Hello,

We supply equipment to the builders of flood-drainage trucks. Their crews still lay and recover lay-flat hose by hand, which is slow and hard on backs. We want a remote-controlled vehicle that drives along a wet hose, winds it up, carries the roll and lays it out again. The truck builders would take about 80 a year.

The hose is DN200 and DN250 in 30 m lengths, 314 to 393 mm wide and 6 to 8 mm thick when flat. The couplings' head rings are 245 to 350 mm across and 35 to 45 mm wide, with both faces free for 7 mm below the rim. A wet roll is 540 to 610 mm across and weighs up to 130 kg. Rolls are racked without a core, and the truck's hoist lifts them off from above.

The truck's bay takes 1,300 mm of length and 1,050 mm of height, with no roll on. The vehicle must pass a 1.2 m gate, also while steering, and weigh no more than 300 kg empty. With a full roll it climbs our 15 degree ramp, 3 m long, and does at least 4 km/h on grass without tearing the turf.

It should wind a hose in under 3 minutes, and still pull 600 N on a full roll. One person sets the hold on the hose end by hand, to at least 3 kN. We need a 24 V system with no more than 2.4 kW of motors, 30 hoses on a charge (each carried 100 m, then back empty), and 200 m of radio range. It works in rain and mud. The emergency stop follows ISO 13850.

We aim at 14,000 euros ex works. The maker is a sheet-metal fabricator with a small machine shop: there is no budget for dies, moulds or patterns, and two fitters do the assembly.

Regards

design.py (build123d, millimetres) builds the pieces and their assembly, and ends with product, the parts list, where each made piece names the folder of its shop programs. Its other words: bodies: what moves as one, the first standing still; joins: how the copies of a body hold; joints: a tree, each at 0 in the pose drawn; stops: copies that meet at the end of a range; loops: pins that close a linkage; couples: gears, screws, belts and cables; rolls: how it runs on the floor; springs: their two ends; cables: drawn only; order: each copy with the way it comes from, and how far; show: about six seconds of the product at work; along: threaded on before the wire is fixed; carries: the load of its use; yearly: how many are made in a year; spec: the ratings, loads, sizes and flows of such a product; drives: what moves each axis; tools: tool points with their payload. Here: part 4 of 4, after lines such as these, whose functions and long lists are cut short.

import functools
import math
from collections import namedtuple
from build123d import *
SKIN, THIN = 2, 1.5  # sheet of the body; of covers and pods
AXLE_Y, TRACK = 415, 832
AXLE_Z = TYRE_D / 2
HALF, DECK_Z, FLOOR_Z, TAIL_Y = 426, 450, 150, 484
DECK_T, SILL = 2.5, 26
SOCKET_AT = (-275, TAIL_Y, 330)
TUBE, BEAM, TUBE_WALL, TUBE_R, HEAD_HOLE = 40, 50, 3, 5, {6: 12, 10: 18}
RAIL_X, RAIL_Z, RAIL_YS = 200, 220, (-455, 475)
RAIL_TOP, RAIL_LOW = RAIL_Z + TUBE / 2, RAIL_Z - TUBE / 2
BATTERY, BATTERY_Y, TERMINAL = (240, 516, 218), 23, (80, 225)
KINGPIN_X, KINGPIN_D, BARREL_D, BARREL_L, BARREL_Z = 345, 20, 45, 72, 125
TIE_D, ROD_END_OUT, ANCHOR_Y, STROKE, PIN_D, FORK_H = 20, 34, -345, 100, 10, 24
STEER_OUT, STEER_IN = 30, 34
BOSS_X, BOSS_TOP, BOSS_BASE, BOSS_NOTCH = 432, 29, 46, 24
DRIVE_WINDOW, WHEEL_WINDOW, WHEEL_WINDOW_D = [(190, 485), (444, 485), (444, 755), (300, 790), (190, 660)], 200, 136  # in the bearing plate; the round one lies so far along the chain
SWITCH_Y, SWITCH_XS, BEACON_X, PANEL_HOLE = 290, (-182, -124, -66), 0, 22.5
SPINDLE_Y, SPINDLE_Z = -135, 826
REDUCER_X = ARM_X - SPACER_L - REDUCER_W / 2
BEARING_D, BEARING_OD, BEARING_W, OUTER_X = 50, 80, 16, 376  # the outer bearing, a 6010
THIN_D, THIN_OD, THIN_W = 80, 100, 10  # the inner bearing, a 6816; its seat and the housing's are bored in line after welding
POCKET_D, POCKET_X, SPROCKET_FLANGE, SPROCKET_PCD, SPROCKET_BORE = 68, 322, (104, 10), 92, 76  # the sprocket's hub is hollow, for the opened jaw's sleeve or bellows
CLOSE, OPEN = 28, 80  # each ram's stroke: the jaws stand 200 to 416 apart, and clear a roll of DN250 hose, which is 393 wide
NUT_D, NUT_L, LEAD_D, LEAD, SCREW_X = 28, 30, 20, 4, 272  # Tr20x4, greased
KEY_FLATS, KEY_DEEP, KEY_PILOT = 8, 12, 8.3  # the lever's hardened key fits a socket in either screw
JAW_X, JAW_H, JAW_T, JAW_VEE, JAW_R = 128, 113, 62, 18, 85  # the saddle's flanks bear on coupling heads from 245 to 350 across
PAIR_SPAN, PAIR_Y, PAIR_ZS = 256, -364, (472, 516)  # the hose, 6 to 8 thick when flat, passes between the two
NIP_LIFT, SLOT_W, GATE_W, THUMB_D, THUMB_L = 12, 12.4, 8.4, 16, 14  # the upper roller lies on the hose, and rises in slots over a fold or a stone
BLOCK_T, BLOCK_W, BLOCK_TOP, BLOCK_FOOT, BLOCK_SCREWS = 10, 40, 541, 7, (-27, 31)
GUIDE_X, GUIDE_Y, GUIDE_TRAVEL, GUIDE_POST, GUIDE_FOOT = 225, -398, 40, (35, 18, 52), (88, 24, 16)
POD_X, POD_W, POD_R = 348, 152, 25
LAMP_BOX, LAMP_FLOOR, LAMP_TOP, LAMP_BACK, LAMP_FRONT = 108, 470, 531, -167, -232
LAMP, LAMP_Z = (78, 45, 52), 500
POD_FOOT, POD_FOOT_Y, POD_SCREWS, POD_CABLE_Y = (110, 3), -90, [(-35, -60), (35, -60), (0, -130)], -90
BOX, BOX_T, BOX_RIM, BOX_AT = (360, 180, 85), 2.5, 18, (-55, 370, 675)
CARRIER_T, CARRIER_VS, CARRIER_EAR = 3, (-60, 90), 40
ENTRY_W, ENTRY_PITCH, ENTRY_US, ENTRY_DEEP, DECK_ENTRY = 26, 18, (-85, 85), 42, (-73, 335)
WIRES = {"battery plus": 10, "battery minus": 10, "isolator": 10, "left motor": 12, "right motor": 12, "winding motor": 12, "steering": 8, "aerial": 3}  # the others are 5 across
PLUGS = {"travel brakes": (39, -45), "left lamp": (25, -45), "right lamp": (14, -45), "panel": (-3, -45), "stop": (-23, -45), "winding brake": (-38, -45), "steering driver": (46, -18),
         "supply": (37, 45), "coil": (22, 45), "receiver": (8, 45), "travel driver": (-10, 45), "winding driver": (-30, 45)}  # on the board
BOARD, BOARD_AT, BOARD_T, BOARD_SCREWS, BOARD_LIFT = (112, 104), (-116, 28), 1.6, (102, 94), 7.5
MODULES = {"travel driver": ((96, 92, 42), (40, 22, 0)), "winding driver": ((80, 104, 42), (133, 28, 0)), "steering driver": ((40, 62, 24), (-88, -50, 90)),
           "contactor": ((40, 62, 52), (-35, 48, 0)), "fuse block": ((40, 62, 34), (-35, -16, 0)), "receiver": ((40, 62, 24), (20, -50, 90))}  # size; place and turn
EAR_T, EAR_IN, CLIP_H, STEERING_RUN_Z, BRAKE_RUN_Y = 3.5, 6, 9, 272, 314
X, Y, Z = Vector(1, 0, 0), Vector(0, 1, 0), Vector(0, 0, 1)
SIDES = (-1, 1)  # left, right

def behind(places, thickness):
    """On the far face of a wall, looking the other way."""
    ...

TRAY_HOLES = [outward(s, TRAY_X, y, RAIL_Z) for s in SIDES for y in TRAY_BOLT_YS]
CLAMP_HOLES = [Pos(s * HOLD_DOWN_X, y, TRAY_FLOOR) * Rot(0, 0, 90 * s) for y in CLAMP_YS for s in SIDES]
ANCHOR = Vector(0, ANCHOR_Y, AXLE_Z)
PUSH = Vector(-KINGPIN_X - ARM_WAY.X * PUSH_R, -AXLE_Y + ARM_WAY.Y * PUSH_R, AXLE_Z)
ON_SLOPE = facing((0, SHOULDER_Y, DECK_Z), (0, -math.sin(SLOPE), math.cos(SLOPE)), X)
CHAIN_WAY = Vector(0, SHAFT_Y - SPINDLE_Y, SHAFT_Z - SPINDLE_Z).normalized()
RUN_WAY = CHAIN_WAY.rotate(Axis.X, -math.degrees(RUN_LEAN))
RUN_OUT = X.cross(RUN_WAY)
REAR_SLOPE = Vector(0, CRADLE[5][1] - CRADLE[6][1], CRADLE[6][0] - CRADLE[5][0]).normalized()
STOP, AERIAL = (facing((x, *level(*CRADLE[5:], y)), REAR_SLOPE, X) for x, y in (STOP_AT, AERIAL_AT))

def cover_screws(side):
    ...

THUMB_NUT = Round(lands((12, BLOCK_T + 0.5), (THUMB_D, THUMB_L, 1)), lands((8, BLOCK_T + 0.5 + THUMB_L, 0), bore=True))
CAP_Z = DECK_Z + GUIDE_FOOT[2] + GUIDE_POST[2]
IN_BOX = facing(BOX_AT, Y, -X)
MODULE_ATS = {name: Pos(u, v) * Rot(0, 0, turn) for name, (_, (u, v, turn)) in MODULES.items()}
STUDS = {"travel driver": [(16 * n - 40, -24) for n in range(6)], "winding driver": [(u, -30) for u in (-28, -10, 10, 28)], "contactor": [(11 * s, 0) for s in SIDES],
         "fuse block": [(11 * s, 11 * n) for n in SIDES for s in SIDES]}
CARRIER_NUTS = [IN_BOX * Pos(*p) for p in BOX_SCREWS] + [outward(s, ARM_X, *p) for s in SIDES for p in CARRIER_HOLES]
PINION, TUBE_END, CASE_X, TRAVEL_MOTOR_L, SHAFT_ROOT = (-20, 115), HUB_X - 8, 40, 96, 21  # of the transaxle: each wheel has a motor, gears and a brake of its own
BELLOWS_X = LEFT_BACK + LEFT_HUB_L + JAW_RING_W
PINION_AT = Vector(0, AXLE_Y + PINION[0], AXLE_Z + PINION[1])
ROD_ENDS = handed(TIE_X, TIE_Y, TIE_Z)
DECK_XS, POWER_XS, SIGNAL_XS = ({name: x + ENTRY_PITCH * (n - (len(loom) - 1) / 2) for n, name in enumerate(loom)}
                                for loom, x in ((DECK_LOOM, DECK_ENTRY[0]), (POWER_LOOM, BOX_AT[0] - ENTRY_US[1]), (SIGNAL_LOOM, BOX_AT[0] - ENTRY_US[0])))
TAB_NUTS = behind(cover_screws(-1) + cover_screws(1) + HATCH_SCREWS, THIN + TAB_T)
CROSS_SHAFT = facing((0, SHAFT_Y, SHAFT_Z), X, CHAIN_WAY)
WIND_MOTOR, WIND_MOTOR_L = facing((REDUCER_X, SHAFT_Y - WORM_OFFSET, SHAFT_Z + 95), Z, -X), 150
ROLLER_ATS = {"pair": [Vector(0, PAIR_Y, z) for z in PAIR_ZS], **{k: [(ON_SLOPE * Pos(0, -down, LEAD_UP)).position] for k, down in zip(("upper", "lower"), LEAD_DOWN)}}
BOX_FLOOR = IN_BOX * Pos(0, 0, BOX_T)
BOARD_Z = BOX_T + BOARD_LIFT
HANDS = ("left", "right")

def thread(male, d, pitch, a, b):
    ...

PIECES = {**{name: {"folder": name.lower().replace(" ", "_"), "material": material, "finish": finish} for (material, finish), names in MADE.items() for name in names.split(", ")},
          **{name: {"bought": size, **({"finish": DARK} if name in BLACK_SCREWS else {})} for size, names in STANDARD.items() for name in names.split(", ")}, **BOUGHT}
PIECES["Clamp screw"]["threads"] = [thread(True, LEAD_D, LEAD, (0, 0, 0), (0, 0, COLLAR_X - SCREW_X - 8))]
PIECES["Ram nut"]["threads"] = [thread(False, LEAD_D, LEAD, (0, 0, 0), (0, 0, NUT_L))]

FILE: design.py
PIECES["Pinch axle"]["threads"] = [thread(True, 8, 1.25, (0, 0, z), (0, 0, z + BLOCK_T + 5.5)) for z in (0, 2 * PAIR_SPAN + BLOCK_T + 10.5)]
PIECES["Thumb nut"]["threads"] = [thread(False, 8, 1.25, (0, 0, 0), (0, 0, THUMB_NUT.outside[-1][1]))]


def copies(name, count=1, group=0):
    """The group-th run of so many copies."""
    return [f"{name}-{group * count + k + 1}" for k in range(count)]


def own(k, names):
    """The copies that belong to side or unit k. "Bolt*4": four to each; "~ side": the piece of that hand."""
    found = []
    for name in names.split(", "):
        name, _, count = name.partition("*")
        found += [name] if name[-1].isdigit() else [name.replace("~", HANDS[k].title()) + "-1"] if "~" in name else copies(name, int(count or 1), k)
    return found


def joined(how, base, others, units=2):
    return [[a, b, how] for k in range(units) for a in own(k, base) for b in own(k, others)]


def put(names, way=Z, travel=60, k=0, **more):
    return {"put": ["@" + names[1:].replace("~", str(k + 1))] if names[0] == "@" else own(k, names), "from": [round(v, 6) for v in way], "travel": travel, **more}


def along(names, *moves, k=0):
    return {"put": put(names, k=k)["put"], "path": [list(move) for move in moves]}


def group(name, k, *steps):
    return {"group": name.replace("~", str(k + 1)), "steps": list(steps)}


def screwed(name, places, travel=30, first=0):
    """Each along its own axis."""
    return [put(f"{name}-{first + n + 1}", p.z_axis.direction, travel) for n, p in enumerate(places)]


def either(steps):
    """The same steps on the left and on the right; steps(k, the way outward)."""
    return [step for k, s in enumerate(SIDES) for step in steps(k, X * s)]


ROLLER_NAMES = [("Pinch roller-1", "Pinch axle-1"), ("Pinch roller-2", "Pinch axle-2"), ("Upper roller-1", "Upper axle-1"), ("Lower roller-1", "Lower axle-1")]
ROLLER_JOINTS = ("lower pinch roller", "upper pinch roller", "upper lead roller", "lower lead roller")
WHEEL_PARTS = "Rim, Tyre, Wheel bolt*4"
JAWS = (own(0, "Left jaw, Jaw hub, Jaw screw*4, Hub pin, Jaw ring"), own(0, "Right jaw, Jaw cup, Lock pin, Lock pin button"))
BODIES = {"frame": [], "tie rod": own(0, "Tie rod, Jam nut*2, Rod end*2"), "actuator": own(0, "Steering actuator, Actuator pin, Pin shim, Pin circlip"),
          "actuator rod": own(1, "Actuator rod-1, Actuator pin, Pin shim, Pin circlip"),
          "cross shaft": own(0, "Cross shaft, Shaft pin, Reducer key, Reducer output, Shaft key*2, Flange unit ring*2, Small sprocket*2, Sprocket screw*2"),
          "lever": own(0, "Clamp lever, Lever key"), "nip": own(1, "Pinch axle, Roller bearing inner*2, Roller washer*2") + copies("Thumb nut", 2),
          **{name: own(n, f"{ROLLER_NAMES[n][0]}, Roller cap*2, Roller bearing outer*2") for n, name in enumerate(ROLLER_JOINTS)}}
for k, hand in enumerate(HANDS):
    BODIES |= {f"{hand} knuckle": own(k, "Knuckle barrel, Stub axle, Steering arm, Kingpin bush*2, Wheel bearing inner*2, Hub spacer, Hub nut, Rod end ball, Rod end washer, Rod end screw, Rod end nut"),
               f"{hand} front wheel": own(k, f"Front hub, Wheel bearing outer*2, {WHEEL_PARTS}"),
               f"{hand} rear wheel": own(k, "Half shaft, Hub key, Rear hub") + own(k + 2, f"Hub nut, {WHEEL_PARTS}"),
               f"{hand} spindle": own(k, "Spindle, Spindle bearing inner, Spindle key*2, Sprocket hub, Hub bearing inner, Large sprocket, Flange screw*6, Wiper, Ram bush, End plug, Plug circlip, "
                                         "Thrust bearing seat") + ["Bellows-1"] * (k == 0),
               f"{hand} ram": own(k, "Ram, Ram nut, Jaw facing") + JAWS[k],
               f"{hand} screw": own(k, "Clamp screw, Thrust bearing race, Stem washer, Stem circlip"),
               f"{hand} guide": own(k, "Guide post, Guide cap, Guide screw, Guide nut")}

TABS = [*own(0, "Bevel tab*6, Rear tab*2"), *own(1, "Bevel tab*6, Rear tab*2"), *copies("Hatch tab", 4)]  # in the order of their nuts

# Seams on the outside are dressed flush, the arms' feet are bedded in sealant, and screws without a locking nut go in with thread-locking compound
JOINS = [*joined("weld", "Rail", "Cross tube-1, Front beam-1, Rear post*2, Front post, Axle plate"), *joined("weld", "Front post", "Deck pad"),
         *joined("weld", "Deck beam", "Front post, Top beam-1, Cross tube-2"), *joined("weld", "End block", "Block flange"), *joined("weld", "Arm foot", "Foot pad*2"), ["Left arm plate-1", "Shaft guard-1", "weld"],
         *([f"Top beam-{n % 2 + 1}", f"{name}-{n + 1}", "weld"] for name in ("Rear post", "Tower pad") for n in range(4)),
         *joined("weld", "Yoke plate", "Front beam-1, Yoke lug*2"), ["Front beam-1", "Anchor tab-1", "weld"], *joined("weld", "Knuckle barrel", "Stub axle, Steering arm"),
         *joined("weld", "Deck-1", "Tail, Nose", 1), *joined("weld", "Deck-1", "~ side, ~ fender"), *joined("weld", "~ wheel well", "Nose-1, ~ side, Well roof"),
         *joined("weld", "~ side", "Well roof, ~ fender"), *joined("weld", "~ arch liner", "~ fender, Tail-1"),
         *joined("weld", "~ arm plate", "~ arm band, Arm foot, Bearing ring, Tie sleeve, Cradle-1, Hatch tab*2"), *joined("weld", "Bearing plate", "Arm foot"), *joined("weld", "~ arm band", "Arm foot, Bearing plate, Bevel tab*6, Rear tab*2"),
         *joined("weld", "~ arm cover", "~ cover recess, ~ cover tip, Cover corner"), *joined("weld", "~ cover tip", "Clamp boss"),
         *joined("weld", "Pod side*2", "Pod shell, Pod foot"), *joined("weld", "Pod shell", "Lamp box"), *joined("weld", "Crossbar-1", "Crossbar plug"),
         *joined("press", "Battery tray-1", "Tray nut*10", 1), *joined("press", "Deck-1", "Body nut*4, Fuse lid nut*6", 1), *(["Nose-1", c, "press"] for c in copies("Body nut", 4, 1)),
         *([f"{HANDS[k].title()} side-1", c, "press"] for k in range(2) for c in copies("Body nut", 2, 4 + k)), *joined("press", "~ side", "Triangle standoff"),
         *joined("press", "Control box-1", "Board standoff*4, Module nut*12, Lid nut*8", 1), *joined("press", "Box carrier-1", "Carrier nut*7", 1), *joined("press", "Pod foot", "Pod nut*3"),
         *([tab, f"Tab nut-{n + 1}", "press"] for n, tab in enumerate(TABS)),
         *joined("glue", "~ side", "Upper strip, Lower strip"), *joined("glue", "Lamp", "Lamp lens"), *joined("glue", "Battery clamp", "Battery cushion", 4),
         *joined("glue", "Deck-1", "Cable clip*4", 1), ["Rear post-1", "Cable clip-5", "glue"], *joined("glue", "Rail-1", "Cable clip-6, Cable clip-7", 1),
         ["Cross tube-1", "Cable clip-8", "glue"], *(["Box carrier-1", c, "glue"] for c in copies("Cable clip", 8, 1)), ["Cradle-1", "Cradle seal-1", "glue"], *joined("glue", "~ jaw", "Jaw facing"),
         *joined("glue", "Spindle", "Ram bush, Sprocket hub"), *joined("glue", "Sprocket hub", "Hub bearing inner"), *joined("glue", "Ram", "Ram nut"), ["Right jaw-1", "Jaw cup-1", "glue"],  # retaining compound
         *joined("press", "Knuckle barrel", "Kingpin bush*2"), *joined("press", "Front hub", "Wheel bearing outer*2"),
         *joined("press", "Spindle", "Spindle bearing inner, Wiper"), *joined("press", "Bearing ring", "Hub bearing outer"), *joined("press", "Bearing housing", "Spindle bearing outer"),
         *joined("press", "Chain shoe", "Shoe post"), ["Clamp lever-1", "Lever key-1", "press"], ["Cross shaft-1", "Shaft pin-1", "press"],
         *joined("press", "Jaw hub-1", "Jaw ring, Hub pin", 1), *([ROLLER_NAMES[n][0], c, "press"] for n in range(4) for c in copies("Roller cap", 2, n)), *joined("press", "Roller cap", "Roller bearing outer", 8),
         *joined("snap", "Kingpin", "Kingpin circlip"), *joined("snap", "Actuator pin", "Pin circlip"), *joined("snap", "Clamp screw", "Stem circlip"), *joined("snap", "Spindle", "Plug circlip"),
         ["Bellows-1", "Spindle-1", "press"],  # its cuff is stretched over the nose
         *joined("snap", "Lock pin-1", "Right jaw-1, Ram-2", 1)]  # its balls lock behind the jaw until the button is pressed


def joint(name, on, at, axis, limits=None, kind="hinge", moves=None, **more):
    return {"name": name, "type": kind, "on": on, "moves": moves or name, "at": list(at), "axis": list(axis), **({"range": list(limits)} if limits else {}), **more}


JOINTS = [joint("actuator", "frame", ANCHOR, Z, (-1, 5)), joint("steering", "actuator", PUSH, (PUSH - ANCHOR).normalized(), (-STROKE / 2, STROKE / 2), "slide", "actuator rod"),
          joint("cross shaft", "frame", CROSS_SHAFT.position, X),
          joint("nip", "frame", ROLLER_ATS["pair"][1], Z, (0, NIP_LIFT), "slide", holds_by="load"),
          *(joint(name, "nip" if name == "upper pinch roller" else "frame", at, X) for name, at in zip(ROLLER_JOINTS, sum(ROLLER_ATS.values(), [])))]
for k, (hand, s) in enumerate(zip(HANDS, SIDES)):
    spindle = Vector(s * OUTER_X, SPINDLE_Y, SPINDLE_Z)
    JOINTS += [joint(f"{hand} knuckle", "frame", (s * KINGPIN_X, -AXLE_Y, AXLE_Z), Z, sorted((s * STEER_IN, -s * STEER_OUT))),
               joint(f"{hand} front wheel", f"{hand} knuckle", (s * TRACK / 2, -AXLE_Y, AXLE_Z), X), joint(f"{hand} rear wheel", "frame", (s * TRACK / 2, AXLE_Y, AXLE_Z), X),
               joint(f"{hand} spindle", "frame", spindle, X), joint(f"{hand} screw", f"{hand} spindle", spindle, X * s, (-OPEN * 360 / LEAD, CLOSE * 360 / LEAD)),
               joint(f"{hand} ram", f"{hand} spindle", spindle, -X * s, (-OPEN, CLOSE), "slide"),
               joint(f"{hand} guide", "frame", (s * GUIDE_X, GUIDE_Y, CAP_Z), -X * s, (0, GUIDE_TRAVEL), "slide", holds_by=own(k, "Guide post, Guide foot"))]
JOINTS += [joint("tie rod", "left knuckle", ROD_ENDS[0].position, Z),
           joint("lever", "left screw", (-BOSS_X, SPINDLE_Y, SPINDLE_Z), -X, (0, 2 * KEY_DEEP), "slide", loose=True)]  # one lever sets both jaws, and is pulled off before winding

SLOPE_UP = ON_SLOPE.z_axis.direction
FRAME_STEPS = [
    {"put": copies("Rail", 2)}, put("Cross tube"), put("Front beam", -Z), put("Rear post*4, Front post*2"), put("Top beam*2"), put("Tower pad*4, Deck pad*2"), put("Deck beam*2"), put("Cross tube-2"),
    put("Axle plate*2", -Z), put("Anchor tab", -Z),
    *either(lambda k, out: [
        put("Yoke plate", out, k=k), put("Yoke lug*2", out, k=k),
        group("knuckle ~", k, put("Knuckle barrel", k=k), put("Stub axle", out, k=k), put("Steering arm", Y, k=k), put(f"Kingpin bush-{2 * k + 1}", -Z), put(f"Kingpin bush-{2 * k + 2}")),
        put("@knuckle ~", out, 120, k), put("Kingpin", Z, 120, k), put("Kingpin circlip", -Z, 20, k), put("Kingpin screw*2", out, 20, k),
        group("hub ~", k, put("Front hub", k=k), put("Wheel bearing inner, Wheel bearing outer", -out, k=2 * k), put("Hub spacer", out, k=k),
              put("Wheel bearing inner, Wheel bearing outer", out, k=2 * k + 1)),
        put("@hub ~", out, 80, k), put("Hub nut", out, k=k)]),
    along("Steering actuator, Actuator rod", Y * 110, -Z * 160), put("Pin shim*2", Z, 20), put("Actuator pin*2"), put("Pin circlip*2", -Z, 20),
    group("tie rod", 0, put("Tie rod"), *either(lambda k, out: [put("Jam nut", out, k=k), put("Rod end, Rod end ball", out, k=k)])),
    put("Rod end washer*2", -Z), put("@tie rod", -Z, 80), put("Rod end screw*2"), put("Rod end nut*2", -Z),
    along("Transaxle, Travel motor*2, Travel brake*2, Half shaft*2", -Z * 25, Y * 220), put("U-bolt*4", -Z, 80), put("U-bolt nut*8", Z, 30),
    *either(lambda k, out: [put("Hub key", Y, 20, k), put("Rear hub", out, 80, k), put("Hub nut", out, k=k + 2)]),
    group("battery", 0, put("Battery tray"), *screwed("Tray nut", behind(TRAY_HOLES + CLAMP_HOLES, 0)), put("Battery", Z, 100),
          *(step for n in range(4) for step in (group("clamp ~", n, put("Battery clamp", k=n), put("Battery cushion", -Z, 20, n)), put("@clamp ~", Z, 230, n))), put("Hold-down screw*4", Z, 30),
          put("Main fuse, Battery lug"), put("Fuse screw, Lug screw")),
    put("Cable clip-5", X, 20), put("Cable clip-6, Cable clip-7, Cable clip-8"), put("@battery", -Z, 320), *either(lambda k, out: [put("Tray screw*3", out, k=k)])]
SHELL_STEPS = [
    put("Deck"), put("Body nut*4, Fuse lid nut*6", -Z), group("nose", 0, put("Nose"), put("Body nut*4", -SLOPE_UP, 20, 1)), put("@nose", -Y, 100), put("Tail", Y),
    *either(lambda k, out: [
        group("side ~", k, put("~ side", k=k), put("Body nut*2", Z, 20, 4 + k), put("Triangle standoff", -out, 20, k)),
        put("@side ~", out, 200, k), put("Well roof", -Z, 250, k), put("~ wheel well", -Z, 320, k), put("~ arch liner", -Z, 260, k), put("~ fender", out, 100, k),
        group("pod ~", k, put("Pod shell", k=k), put("Pod side*2", -Z, 120, k), put("Lamp box", -Y, 100, k), group("pod foot ~", k, put("Pod foot", k=k), put("Pod nut*3", Z, 20, k)), put("@pod foot ~", -Z, k=k), put("Lamp hood", -Y, 100, k),
              put("Lamp, Lamp lens", -Y, 100, k), put("Lamp screw*2", -Z, k=k)),
        put("Cable gland", k=k), put("Gland nut", -Z, 20, k), put("@pod ~", k=k), put("Pod screw*3", -Z, 30, k),
        group("guide foot ~", k, put("Guide foot", k=k), put("Guide nut", -Z, 20, k)), put("@guide foot ~", k=k), put("Foot screw*2", -Z, 20, k)]),
    put("Deck entry"), *either(lambda k, out: [along("Cable clip*2", -Z * 30, -out * 160, -Z * 300, k=k)]),
    put("Fuse gasket"), put("Fuse lid spacer*6"), put("Fuse lid"), put("Fuse lid screw*6")]
TOWER_STEPS = [
    put("Cradle"), *(group("tab ~", n, put(tab), put("Tab nut", place.z_axis.direction, 10, n)) for n, (tab, place) in enumerate(zip(TABS, TAB_NUTS))),
    *either(lambda k, out: [
        group("arm ~", k, put("~ arm plate", k=k), put("~ arm band", out, 120, k), put("Bearing ring, Tie sleeve, Arm foot", out, 120, k), put("Foot pad*2", Z, 20, k), put("Bearing plate", out, k=k),
              *(put("@tab ~", out, k=8 * k + n) for n in range(8)), *(put("@tab ~", Y, k=16 + 2 * k + n) for n in range(2)), *[put("Shaft guard", X)] * (k == 0)),
        put("@arm ~", out, 460, k)]),
    put("Cradle seal", -Z, 20),
    put("Switch head*3, Switch knob*3"), put("Status lamp"), put("Stop button, Aerial", REAR_SLOPE), put("Isolator, Selector contacts*2, Lamp holder", -Z), put("Stop contacts, Aerial base", -REAR_SLOPE, 30),
    group("carrier", 0, put("Box carrier"), *screwed("Carrier nut", behind(CARRIER_NUTS, 0)), put("Cable clip*8", -Y, 20, 1)), along("@carrier", -Z * 45, Y * 200),
    *either(lambda k, out: [put("Carrier screw*2", out, 120, k)]),
    put("Reducer, Reducer output, Winding motor, Winding brake", -Z, 400), *(along("Spacer", Y * 25 * SIDES[n // 2], -Z * 200, k=n) for n in range(4)), put("Reducer washer*4", X, 120), put("Reducer screw*4", X, 120),
    group("shaft", 0, put("Cross shaft"), put("Shaft pin", X.cross(CHAIN_WAY), 40), put("Reducer key", CHAIN_WAY, 20)), put("@shaft", -X, 820),
    *either(lambda k, out: [
        put("Flange unit, Flange unit ring", out, 120, k), put("Unit washer*2", out, k=k), put("Unit bolt*2", out, k=k),
        *(along("Unit nut", -out * 20, Y * 30 * s, -Z * 150, k=2 * k + n) for n, s in enumerate(SIDES)), along("Shaft key", CHAIN_WAY * 8, out * 100, k=k), put("Small sprocket", out, 120, k), put("Sprocket screw", CHAIN_WAY, 20, k),
        along("Hub bearing inner, Hub bearing outer", out * 2 * THIN_W, CHAIN_WAY * WHEEL_WINDOW, out * 140, k=k),
        group("chain wheel ~", k, put("Sprocket hub", k=k), put("Large sprocket", out, k=k), put("Flange screw*6", out, 30, k)),
        along("@chain wheel ~", out * THIN_W, CHAIN_WAY * WHEEL_WINDOW, out * 140, k=k),
        group("ram ~", k, put("Ram", k=k), put("Ram nut", out, k=k), put("Clamp screw", out, 80, k), put("Thrust bearing race, Thrust bearing seat", out, k=k)),
        group("spindle ~", k, put("Spindle", k=k), put("Ram bush", -out, k=k), put("Wiper", -out, k=k), put("@ram ~", out, 290, k), *(put(name, out, k=k) for name in ("End plug", "Plug circlip", "Stem washer", "Stem circlip")),
              *(put("Spindle key", Y * s, 30, 2 * k + n) for n, s in enumerate(SIDES[::-1])), put("Spindle bearing inner, Spindle bearing outer", out, 100, k)),
        put("@spindle ~", out, 290, k), put("Housing shim", out, 120, k), put("Bearing housing", out, 120, k), put("Housing screw*6", out, k=k), {"put": own(k, "Chain"), "in_place": "opened"},
        group("shoe ~", k, put("Shoe post", k=k), put("Chain shoe", -out, k=k)), along("@shoe ~", RUN_OUT * 3 - out, RUN_WAY * 130, out * 120, k=k), put("Shoe washer", out, k=k), put("Shoe screw", out, k=k)]),
    put("Bellows", X, 180), group("left jaw", 0, put("Jaw hub"), put("Jaw ring", -X), put("Left jaw", X), put("Jaw screw*4", X), put("Jaw facing", X)), put("@left jaw", X, 80), put("Hub pin", -Y, 90),
    group("right jaw", 0, put("Right jaw"), put("Jaw cup", X), put("Jaw facing-2", -X)), put("@right jaw", -X, 100), put("Lock pin, Lock pin button", -Y, 90),
    group("crossbar", 0, put("Crossbar"), *either(lambda k, out: [put("Crossbar plug", out, k=k)])), put("@crossbar", Z, 100), *either(lambda k, out: [put("Crossbar screw", out, 130, k)]),
    group("controls", 0, put("Control box"), put("Board standoff*4, Module nut*12, Lid nut*8", -Y), put("Signal entry, Power entry", -Z),
          put("Controller board, Travel driver, Winding driver, Steering driver, Contactor, Fuse block, Receiver", Y, 100), put("Board screw*4, Module screw*12", Y, 100)),
    along("@controls", Y * 4.5, -Z * 12, Y * 140), put("Box screw*3", Y, 130), along("Box gasket", Y * 2, -Z * 12, Y * 40), put("Lid spacer*8", Y, 12), along("Box lid", Y * 2, -Z * 12, Y * 40), put("Lid screw*8", Y, 12)]

ORDER = [
    *FRAME_STEPS, group("shell", 0, *SHELL_STEPS), put("@shell", Z, 420), put("Deck screw*2"),
    group("tower", 0, *TOWER_STEPS), put("@tower"), put("Tower screw*4", -Z, 100), put("Charging socket", Y), along("Socket back", -Y * 14.5, -Z * 220),
    *(group("roller ~", n, put(tube), *either(lambda k, out: [put("Roller cap", out, k=2 * n + k)]), put(axle, X, 560),
            *either(lambda k, out: [put(names, out, k=2 * n + k) for names in ("Roller bearing inner, Roller bearing outer", "Roller washer")])) for n, (tube, axle) in enumerate(ROLLER_NAMES)),
    group("pinch stand", 0, put("@roller ~"),
          *either(lambda k, out: [group("block ~", k, put("End block", k=k), put("Block flange", out, k=k)), put("@block ~", out, k=k), put("Axle nut", out, k=k)])),
    put("Block pad*2"), put("@pinch stand", Z, 100), put("Block screw*4"), along("@roller ~", Z * NIP_LIFT, Y * 60, k=1), *either(lambda k, out: [put("Thumb nut", out, 30, k)]),
    group("lead-in", 0, put("Left link"), put("@roller ~", X, k=2), put("@roller ~", X, k=3), put("Right link", X), *either(lambda k, out: [put("Axle nut", out, k=n + k) for n in (2, 4)])),
    put("@lead-in", SLOPE_UP), put("Link screw*4", SLOPE_UP), put("Guide post*2", Z, 100), put("Guide cap*2"), put("Guide screw*2", Z, 100),
    put("Belly plate", -Z), put("Belly screw*4", -Z, 20), put("Hatch", Y), put("Hatch screw*4", Y),
    *either(lambda k, out: [
        group("cover ~", k, put("~ arm cover", k=k), put("~ cover recess", out, k=k), put("~ cover tip", -out, k=k), put("Cover corner", -Y, k=k), put("Clamp boss", out, k=k)),
        put("@cover ~", out, 100, k), *screwed("Cover screw", cover_screws(SIDES[k]), first=8 * k),
        put("~ triangle", out, k=k), put("Triangle screw", out, k=k), put("Upper strip, Lower strip", out - Y, k=k),
        *(step for n in (k, k + 2) for step in (put("Rim, Tyre", out, 160, n), put("Wheel bolt*4", out, 100, n)))]),
    group("lever", 0, put("Clamp lever"), put("Lever key", X)), put("@lever", -X, 30)]


def cable(d, corners, finish="black rubber", end_on="frame"):
    """From corner to corner, with each corner rounded."""
    points = [Vector(p) for p in corners]
    ways = [(b - a).normalized() for a, b in zip(points, points[1:])]
    through = [(points[0], ways[0])]
    for corner, a, b in zip(points[1:], ways, ways[1:]):
        back = 3.3 * d * math.tan(math.radians(a.get_angle(b)) / 2)
        through += [(corner - a * back, a), (corner + b * back, b)]
    through.append((points[-1], ways[-1]))
    return {"d": d, "finish": finish, "through": [[end_on if p is points[-1] else "frame", [round(v, 2) for v in p], [round(v, 4) for v in way]] for p, way in through]}


def wire(name, *corners, **more):
    return cable(WIRES.get(name, 5), corners, **more)


ENTRY_Y, ENTRY_Z, LOOM_Y = BOX_AT[1] + ENTRY_DEEP, BOX_AT[2] - BOX[1] / 2, DECK_ENTRY[1]
BOX_XS = POWER_XS | SIGNAL_XS
PLUS, MINUS, MOTOR, HALL, LEFT_MOTOR, LEFT_HALL = range(6)
LUG_END = BATTERY_Y + TERMINAL[1] + 32
TRAVEL_BOX_Z, WIND_BOX_X, BRAKE_X, RISER_Y = PINION_AT.Z + 75, REDUCER_X - 67, CASE_X + TRAVEL_MOTOR_L + 10, BOX_AT[1] - CARRIER_T - CLIP_H


def on_module(name, u, v, high):
    """A point above the top of a unit in the box."""
    return (BOX_FLOOR * MODULE_ATS[name] * Pos(u, v, MODULES[name][0][2] + high)).position


def stud(name, terminal, d):
    return on_module(name, *STUDS[name][terminal], 8 + d / 2)


def into(name, u, v, high):
    """Straight down onto the top of a unit."""
    return on_module(name, u, v, high), on_module(name, u, v, 0)


def plug(name, high=46, aside=0):
    """From the board's socket toward the lid."""
    return [(IN_BOX * Pos(*BOARD_AT, BOARD_Z + BOARD_T) * Pos(*PLUGS[name]) * Pos(aside, 0, z)).position for z in (WIRES.get(name, 5) / 2 + 1, high)]


def from_board(name):
    foot, top = plug(name)
    return foot, top, top - Z * 36, (BOX_XS[name], ENTRY_Y, ENTRY_Z + 12)


def from_driver(name, driver, terminal):
    end = stud(driver, terminal, WIRES.get(name, 5))
    return end, end - Z * 30, (BOX_XS[name], ENTRY_Y, ENTRY_Z + 16)


def to_deck(name, z):
    """From the box, under the shaft's guard and through the deck down to z."""
    return (BOX_XS[name], ENTRY_Y, 525), (DECK_XS[name], LOOM_Y, 480), (DECK_XS[name], LOOM_Y, z)


def over_guard(name, z):
    """From the box, over the shaft's guard and up through the carrier's clips to z."""
    return (BOX_XS[name], ENTRY_Y, 565), (BOX_XS[name], RISER_Y, 565), (BOX_XS[name], RISER_Y, z)


def link(d, a, b, way, **more):
    return cable(d, [a, Vector(a) + way, Vector(b) + way, b], **more)


# Rail B+: battery, 24 V, 125 A, through the 150 A fuse and the isolator to the contactor (25 mm2); the charging socket has its own 25 A fuse on the battery's terminal.
# Rail M+: contactor, 24 V, 120 A, to the travel driver (2 x 42 A, and more only on the ramp), the winding driver (limited to 32 A) and, through the 15 A fuse, the steering driver (5 A, limited to 7 A).
#   Each brushless motor has a motor cable (3 x 6 mm2) and a Hall cable; the steering's cable also carries the potentiometer. The board charges this rail through a resistor
#   before it closes the contactor, and measures it, so it sees a welded contact.
# Rail 24V: from B+ through the 10 A fuse beside the contactor, 5 A: a low-side switch on the board for each of the three brakes (0.8 A), the two lamps (1.5 A), the status lamp
#   and the contactor's coil (0.25 A). Rail 5V: the board's converter, 0.2 A: processor, bus, receiver and selectors (panel cable).
# The drivers report speed, current and faults on an RS-485 bus. The reel runs in torque mode: it winds, or holds back, at the set pull, whatever the vehicle's speed; the travel
#   is slowed to what the reel can follow. One contact of the stop button feeds the contactor's coil and the brakes, the other the drivers' enable: each alone cuts every drive.
CABLES = [
    wire("battery plus", (TERMINAL[0], LUG_END, 396), (TERMINAL[0], LOOM_Y, 396), (DECK_XS["battery plus"], LOOM_Y, 396), (DECK_XS["battery plus"], LOOM_Y, 490), (-170, 280, 740), (-170, 280, 804), finish="red rubber"),
    wire("isolator", (-194, 300, 804), (-194, 300, 490), (BOX_XS["isolator"], ENTRY_Y, 490), (BOX_XS["isolator"], ENTRY_Y, 606), (BOX_XS["isolator"], 450, 645), stud("contactor", 0, 10) + Vector(-20, 12.5, -26),
         stud("contactor", 0, 10), finish="red rubber"),
    wire("battery minus", *from_driver("battery minus", "travel driver", MINUS), *to_deck("battery minus", 391), (-TERMINAL[0], LUG_END, 391)),
    cable(10, [stud("contactor", 1, 10), stud("travel driver", PLUS, 10)], "red rubber"),
    cable(8, [stud("travel driver", PLUS, 8), stud("travel driver", PLUS, 8) + Vector(-22, 0, 50), stud("winding driver", PLUS, 8) + Z * 50, stud("winding driver", PLUS, 8)], "red rubber"),
    link(8, stud("travel driver", MINUS, 8), stud("winding driver", MINUS, 8), Y * 10 + Z * 30),
    *(cable(5, [stud("contactor", n, 5), stud("contactor", n, 5) - Z * 22, stud("fuse block", 2 + n, 5)], "red rubber") for n in range(2)),
    cable(3, [*plug("supply", 52, 2), stud("fuse block", 0, 3) + Vector(14, 12, 12), stud("fuse block", 0, 3)], "red rubber"),
    cable(3, [*plug("supply", 60, -2), stud("travel driver", MINUS, 3) + Vector(0, 18, 75), stud("travel driver", MINUS, 3) + Y * 18, stud("travel driver", MINUS, 3)]),
    cable(4, [stud("fuse block", 1, 4), stud("fuse block", 1, 4) + Vector(11, 0, -12), *into("steering driver", 11, -12, 20)], "red rubber"),
    cable(4, [stud("travel driver", MINUS, 4), stud("travel driver", MINUS, 4) + Vector(21, 0, -23), (-30, 414, 627), *into("steering driver", 2, -4, 18)]),
    wire("left motor", *from_driver("left motor", "travel driver", LEFT_MOTOR), *to_deck("left motor", 403), (-76, 403, 403), (-76, 403, TRAVEL_BOX_Z)),
    wire("left hall", *from_driver("left hall", "travel driver", LEFT_HALL), *to_deck("left hall", 384), (-106, 408, 384), (-106, 408, TRAVEL_BOX_Z)),
    wire("right motor", *from_driver("right motor", "travel driver", MOTOR), *to_deck("right motor", 403), (-30, 403, 403), (76, 403, 403), (76, 403, TRAVEL_BOX_Z)),
    wire("right hall", *from_driver("right hall", "travel driver", HALL), *to_deck("right hall", 384), (-30, 422, 384), (70, 422, 384), (106, 408, 384), (106, 408, TRAVEL_BOX_Z)),
    wire("travel brakes", *from_board("travel brakes"), *to_deck("travel brakes", 356), (BRAKE_X, LOOM_Y, 356), (BRAKE_X, PINION_AT.Y, 356), (BRAKE_X, PINION_AT.Y, PINION_AT.Z + 43.5)),
    cable(5, [(s * BRAKE_X, y, RAIL_TOP + CLIP_H) for s, y in ((1, PINION_AT.Y - 24.5), (1, BRAKE_RUN_Y), (-1, BRAKE_RUN_Y), (-1, PINION_AT.Y - 24.5))]),
    wire("steering", on_module("steering driver", -6, -18, -8), (BOX_XS["steering"], ENTRY_Y, ENTRY_Z + 34), *to_deck("steering", 380),
         (DECK_XS["steering"], 312, 340), (DECK_XS["steering"], 312, STEERING_RUN_Z), *((TUBE / 2 - RAIL_X + CLIP_H, y, STEERING_RUN_Z) for y in (312, 110)),
         *((-RAIL_X, y, RAIL_TOP + CLIP_H) for y in (40, -200)), (-150, -290, STEERING_RUN_Z), (-45, -342, STEERING_RUN_Z), (-45, -342, 242), end_on="actuator"),
    *(wire(name, *from_board(name), *to_deck(name, 424), (DECK_XS[name], 300, 424), (s * POD_X, 300, 424), (s * POD_X, 265, 424), *((s * POD_X, y, DECK_Z - DECK_T - CLIP_H) for y in (225, 5)),
           (s * POD_X, -35, 424), (s * POD_X, POD_CABLE_Y, 424), (s * POD_X, POD_CABLE_Y, LAMP_Z), (s * POD_X, LAMP_BACK - 2 * THIN, LAMP_Z))
      for name, s in zip(("left lamp", "right lamp"), SIDES)),
    *(cable(5, [(SOCKET_AT[0] + 6 * s, TAIL_Y - 32, SOCKET_AT[2]), (SOCKET_AT[0] + 6 * s, y, SOCKET_AT[2]), (126 * s, y, SOCKET_AT[2]), (126 * s, y, 391), *[(126, 262, 391)] * (s > 0), ((TERMINAL[0] + 11) * s, 262, 391)], finish)
      for s, y, finish in zip(SIDES, (262, 296), ("black rubber", "red rubber"))),
    wire("winding motor", *from_driver("winding motor", "winding driver", MOTOR), (BOX_XS["winding motor"], ENTRY_Y, 535), (-140, 458, 492), (85, 458, 492), (85, 295, 492), (85, 295, 712), (WIND_BOX_X, 295, 712)),
    wire("winding hall", *from_driver("winding hall", "winding driver", HALL), (BOX_XS["winding hall"], ENTRY_Y, 520), (-150, 472, 472), (112, 472, 472), (112, 315, 472), (112, 315, 692), (WIND_BOX_X, 315, 692)),
    wire("winding brake", *from_board("winding brake"), *over_guard("winding brake", 770), (110, WIND_MOTOR.position.Y, 802), (REDUCER_X - 43.5, WIND_MOTOR.position.Y, 802)),
    wire("stop", *from_board("stop"), *over_guard("stop", 797), *((STOP * Pos(x, 0, -20)).position for x in (-55, -15))),
    wire("aerial", on_module("receiver", -13, 18, -6), (BOX_XS["aerial"], ENTRY_Y, ENTRY_Z + 27), *over_guard("aerial", 778), (20, 388, 778), (190, 388, 778), *((AERIAL * Pos(0, 0, z)).position for z in (-42, -20))),
    wire("panel", *from_board("panel"), *over_guard("panel", 805), (BEACON_X + 8, SWITCH_Y, 805), (BEACON_X + 8, SWITCH_Y, 830)),
    link(4, (BEACON_X - 8, SWITCH_Y, 830), (SWITCH_XS[2] + 8, SWITCH_Y, 824), -Z * 22),
    link(4, (SWITCH_XS[2] - 8, SWITCH_Y, 824), (SWITCH_XS[1] + 8, SWITCH_Y, 824), -Z * 16),
    cable(4, [*plug("coil", 24), (16, 405, 730), (0, 405, 730)]),
    cable(4, [*plug("receiver", 38), (12, 417, 690), (-43.5, 417, 690), *(on_module("receiver", 9, v, -6) for v in (31.5, 18))]),
    cable(4, [*plug("steering driver", 30), *into("steering driver", 15, 5, 15)]),
    *(cable(4, [*plug(name, high), *into(name, 15, 16, high - 33)]) for name, high in (("travel driver", 66), ("winding driver", 71)))]

product = {
    "name": "Hose rolling robot", "yearly": 80, "pieces": PIECES, "bodies": BODIES, "joins": JOINS, "joints": JOINTS,
    "loops": [{"between": ["actuator rod", "left knuckle"], "at": list(PUSH), "axis": list(Z)}, {"between": ["tie rod", "right knuckle"], "at": list(ROD_ENDS[1].position), "axis": list(Z)}],
    # The clamp's screws lock themselves; 100 N on the lever squeeze with 3.9 kN
    "couples": [*({"follows": f"{hand} spindle", "drive": "cross shaft", "between": own(k, "Large sprocket, Small sprocket"), "belt": f"Chain-{k + 1}"} for k, hand in enumerate(HANDS)),
                *({"follows": f"{hand} ram", "drive": f"{hand} screw", "ratio": LEAD / 360, "between": own(k, "Ram nut, Clamp screw")} for k, hand in enumerate(HANDS))],
    "stops": [*({"joint": f"{hand} ram", "at": CLOSE, "between": own(k, "Ram, Ram bush")} for k, hand in enumerate(HANDS)),
              *({"joint": f"{hand} ram", "at": -OPEN, "between": own(k, "Ram nut, Clamp screw")} for k, hand in enumerate(HANDS)),
              *({"joint": "nip", "at": at, "between": own(0, "Thumb nut, End block")} for at in (0, NIP_LIFT)),
              *({"joint": f"{hand} guide", "at": at, "between": own(k, "Guide screw, Guide foot")} for k, hand in enumerate(HANDS) for at in (0, GUIDE_TRAVEL))],
    "springs": [{"copy": "Bellows-1", "from": ["left spindle", [-POCKET_X, SPINDLE_Y, SPINDLE_Z]], "to": ["left ram", [-BELLOWS_X, SPINDLE_Y, SPINDLE_Z]]}],  # a boot that folds with the stroke
    "rolls": {"along": list(-Y), "wheels": [[f"{hand} {end} wheel", f"Tyre-{2 * n + k + 1}"] for n, end in enumerate(("front", "rear")) for k, hand in enumerate(HANDS)]},
    "drives": [*({"joint": f"{hand} rear wheel", "by": ["Transaxle-1", f"Half shaft-{k + 1}"], "rated": 80, "peak": 126, "speed": 470, "brake": True} for k, hand in enumerate(HANDS)),
               {"joint": "steering", "by": ["Steering actuator-1", "Actuator rod-1"], "rated": 2000, "peak": 2500, "speed": 30},
               {"joint": "cross shaft", "by": ["Reducer-1", "Reducer output-1"], "rated": 120, "peak": 120, "speed": 180, "brake": True}],
    "tools": [{"on": f"{hand.title()} jaw-1", "at": [s * JAW_X, SPINDLE_Y, SPINDLE_Z], "payload_kg": 65} for hand, s in zip(HANDS, SIDES)],
    "carries": [{"on": ["Left jaw-1", "Right jaw-1"], "newtons": 1300}],
    "cables": CABLES, "order": ORDER,
    "show": [{"move": {"steering": 40}, "seconds": 0.8}, {"move": {"steering": -40}, "seconds": 1},
             {"move": {"steering": 0, "left screw": -5040, "right screw": -5040}, "seconds": 1}, {"move": {"left screw": 0, "right screw": 0, "nip": 4}, "seconds": 1},
             {"move": {"roll": 700, "cross shaft": 720, **dict(zip(ROLLER_JOINTS, (-1440, 1440, -1440, -1440)))}, "seconds": 3.5, "steady": True}],
    "spec": {"size": [960, 1170, 930], "grams": 260000, "volts": 24, "watts": 2400, "work": [{"drive": "left screw", "by": "hand", "out": "left ram", "travel": OPEN + CLOSE, "newtons": 3000}]}}
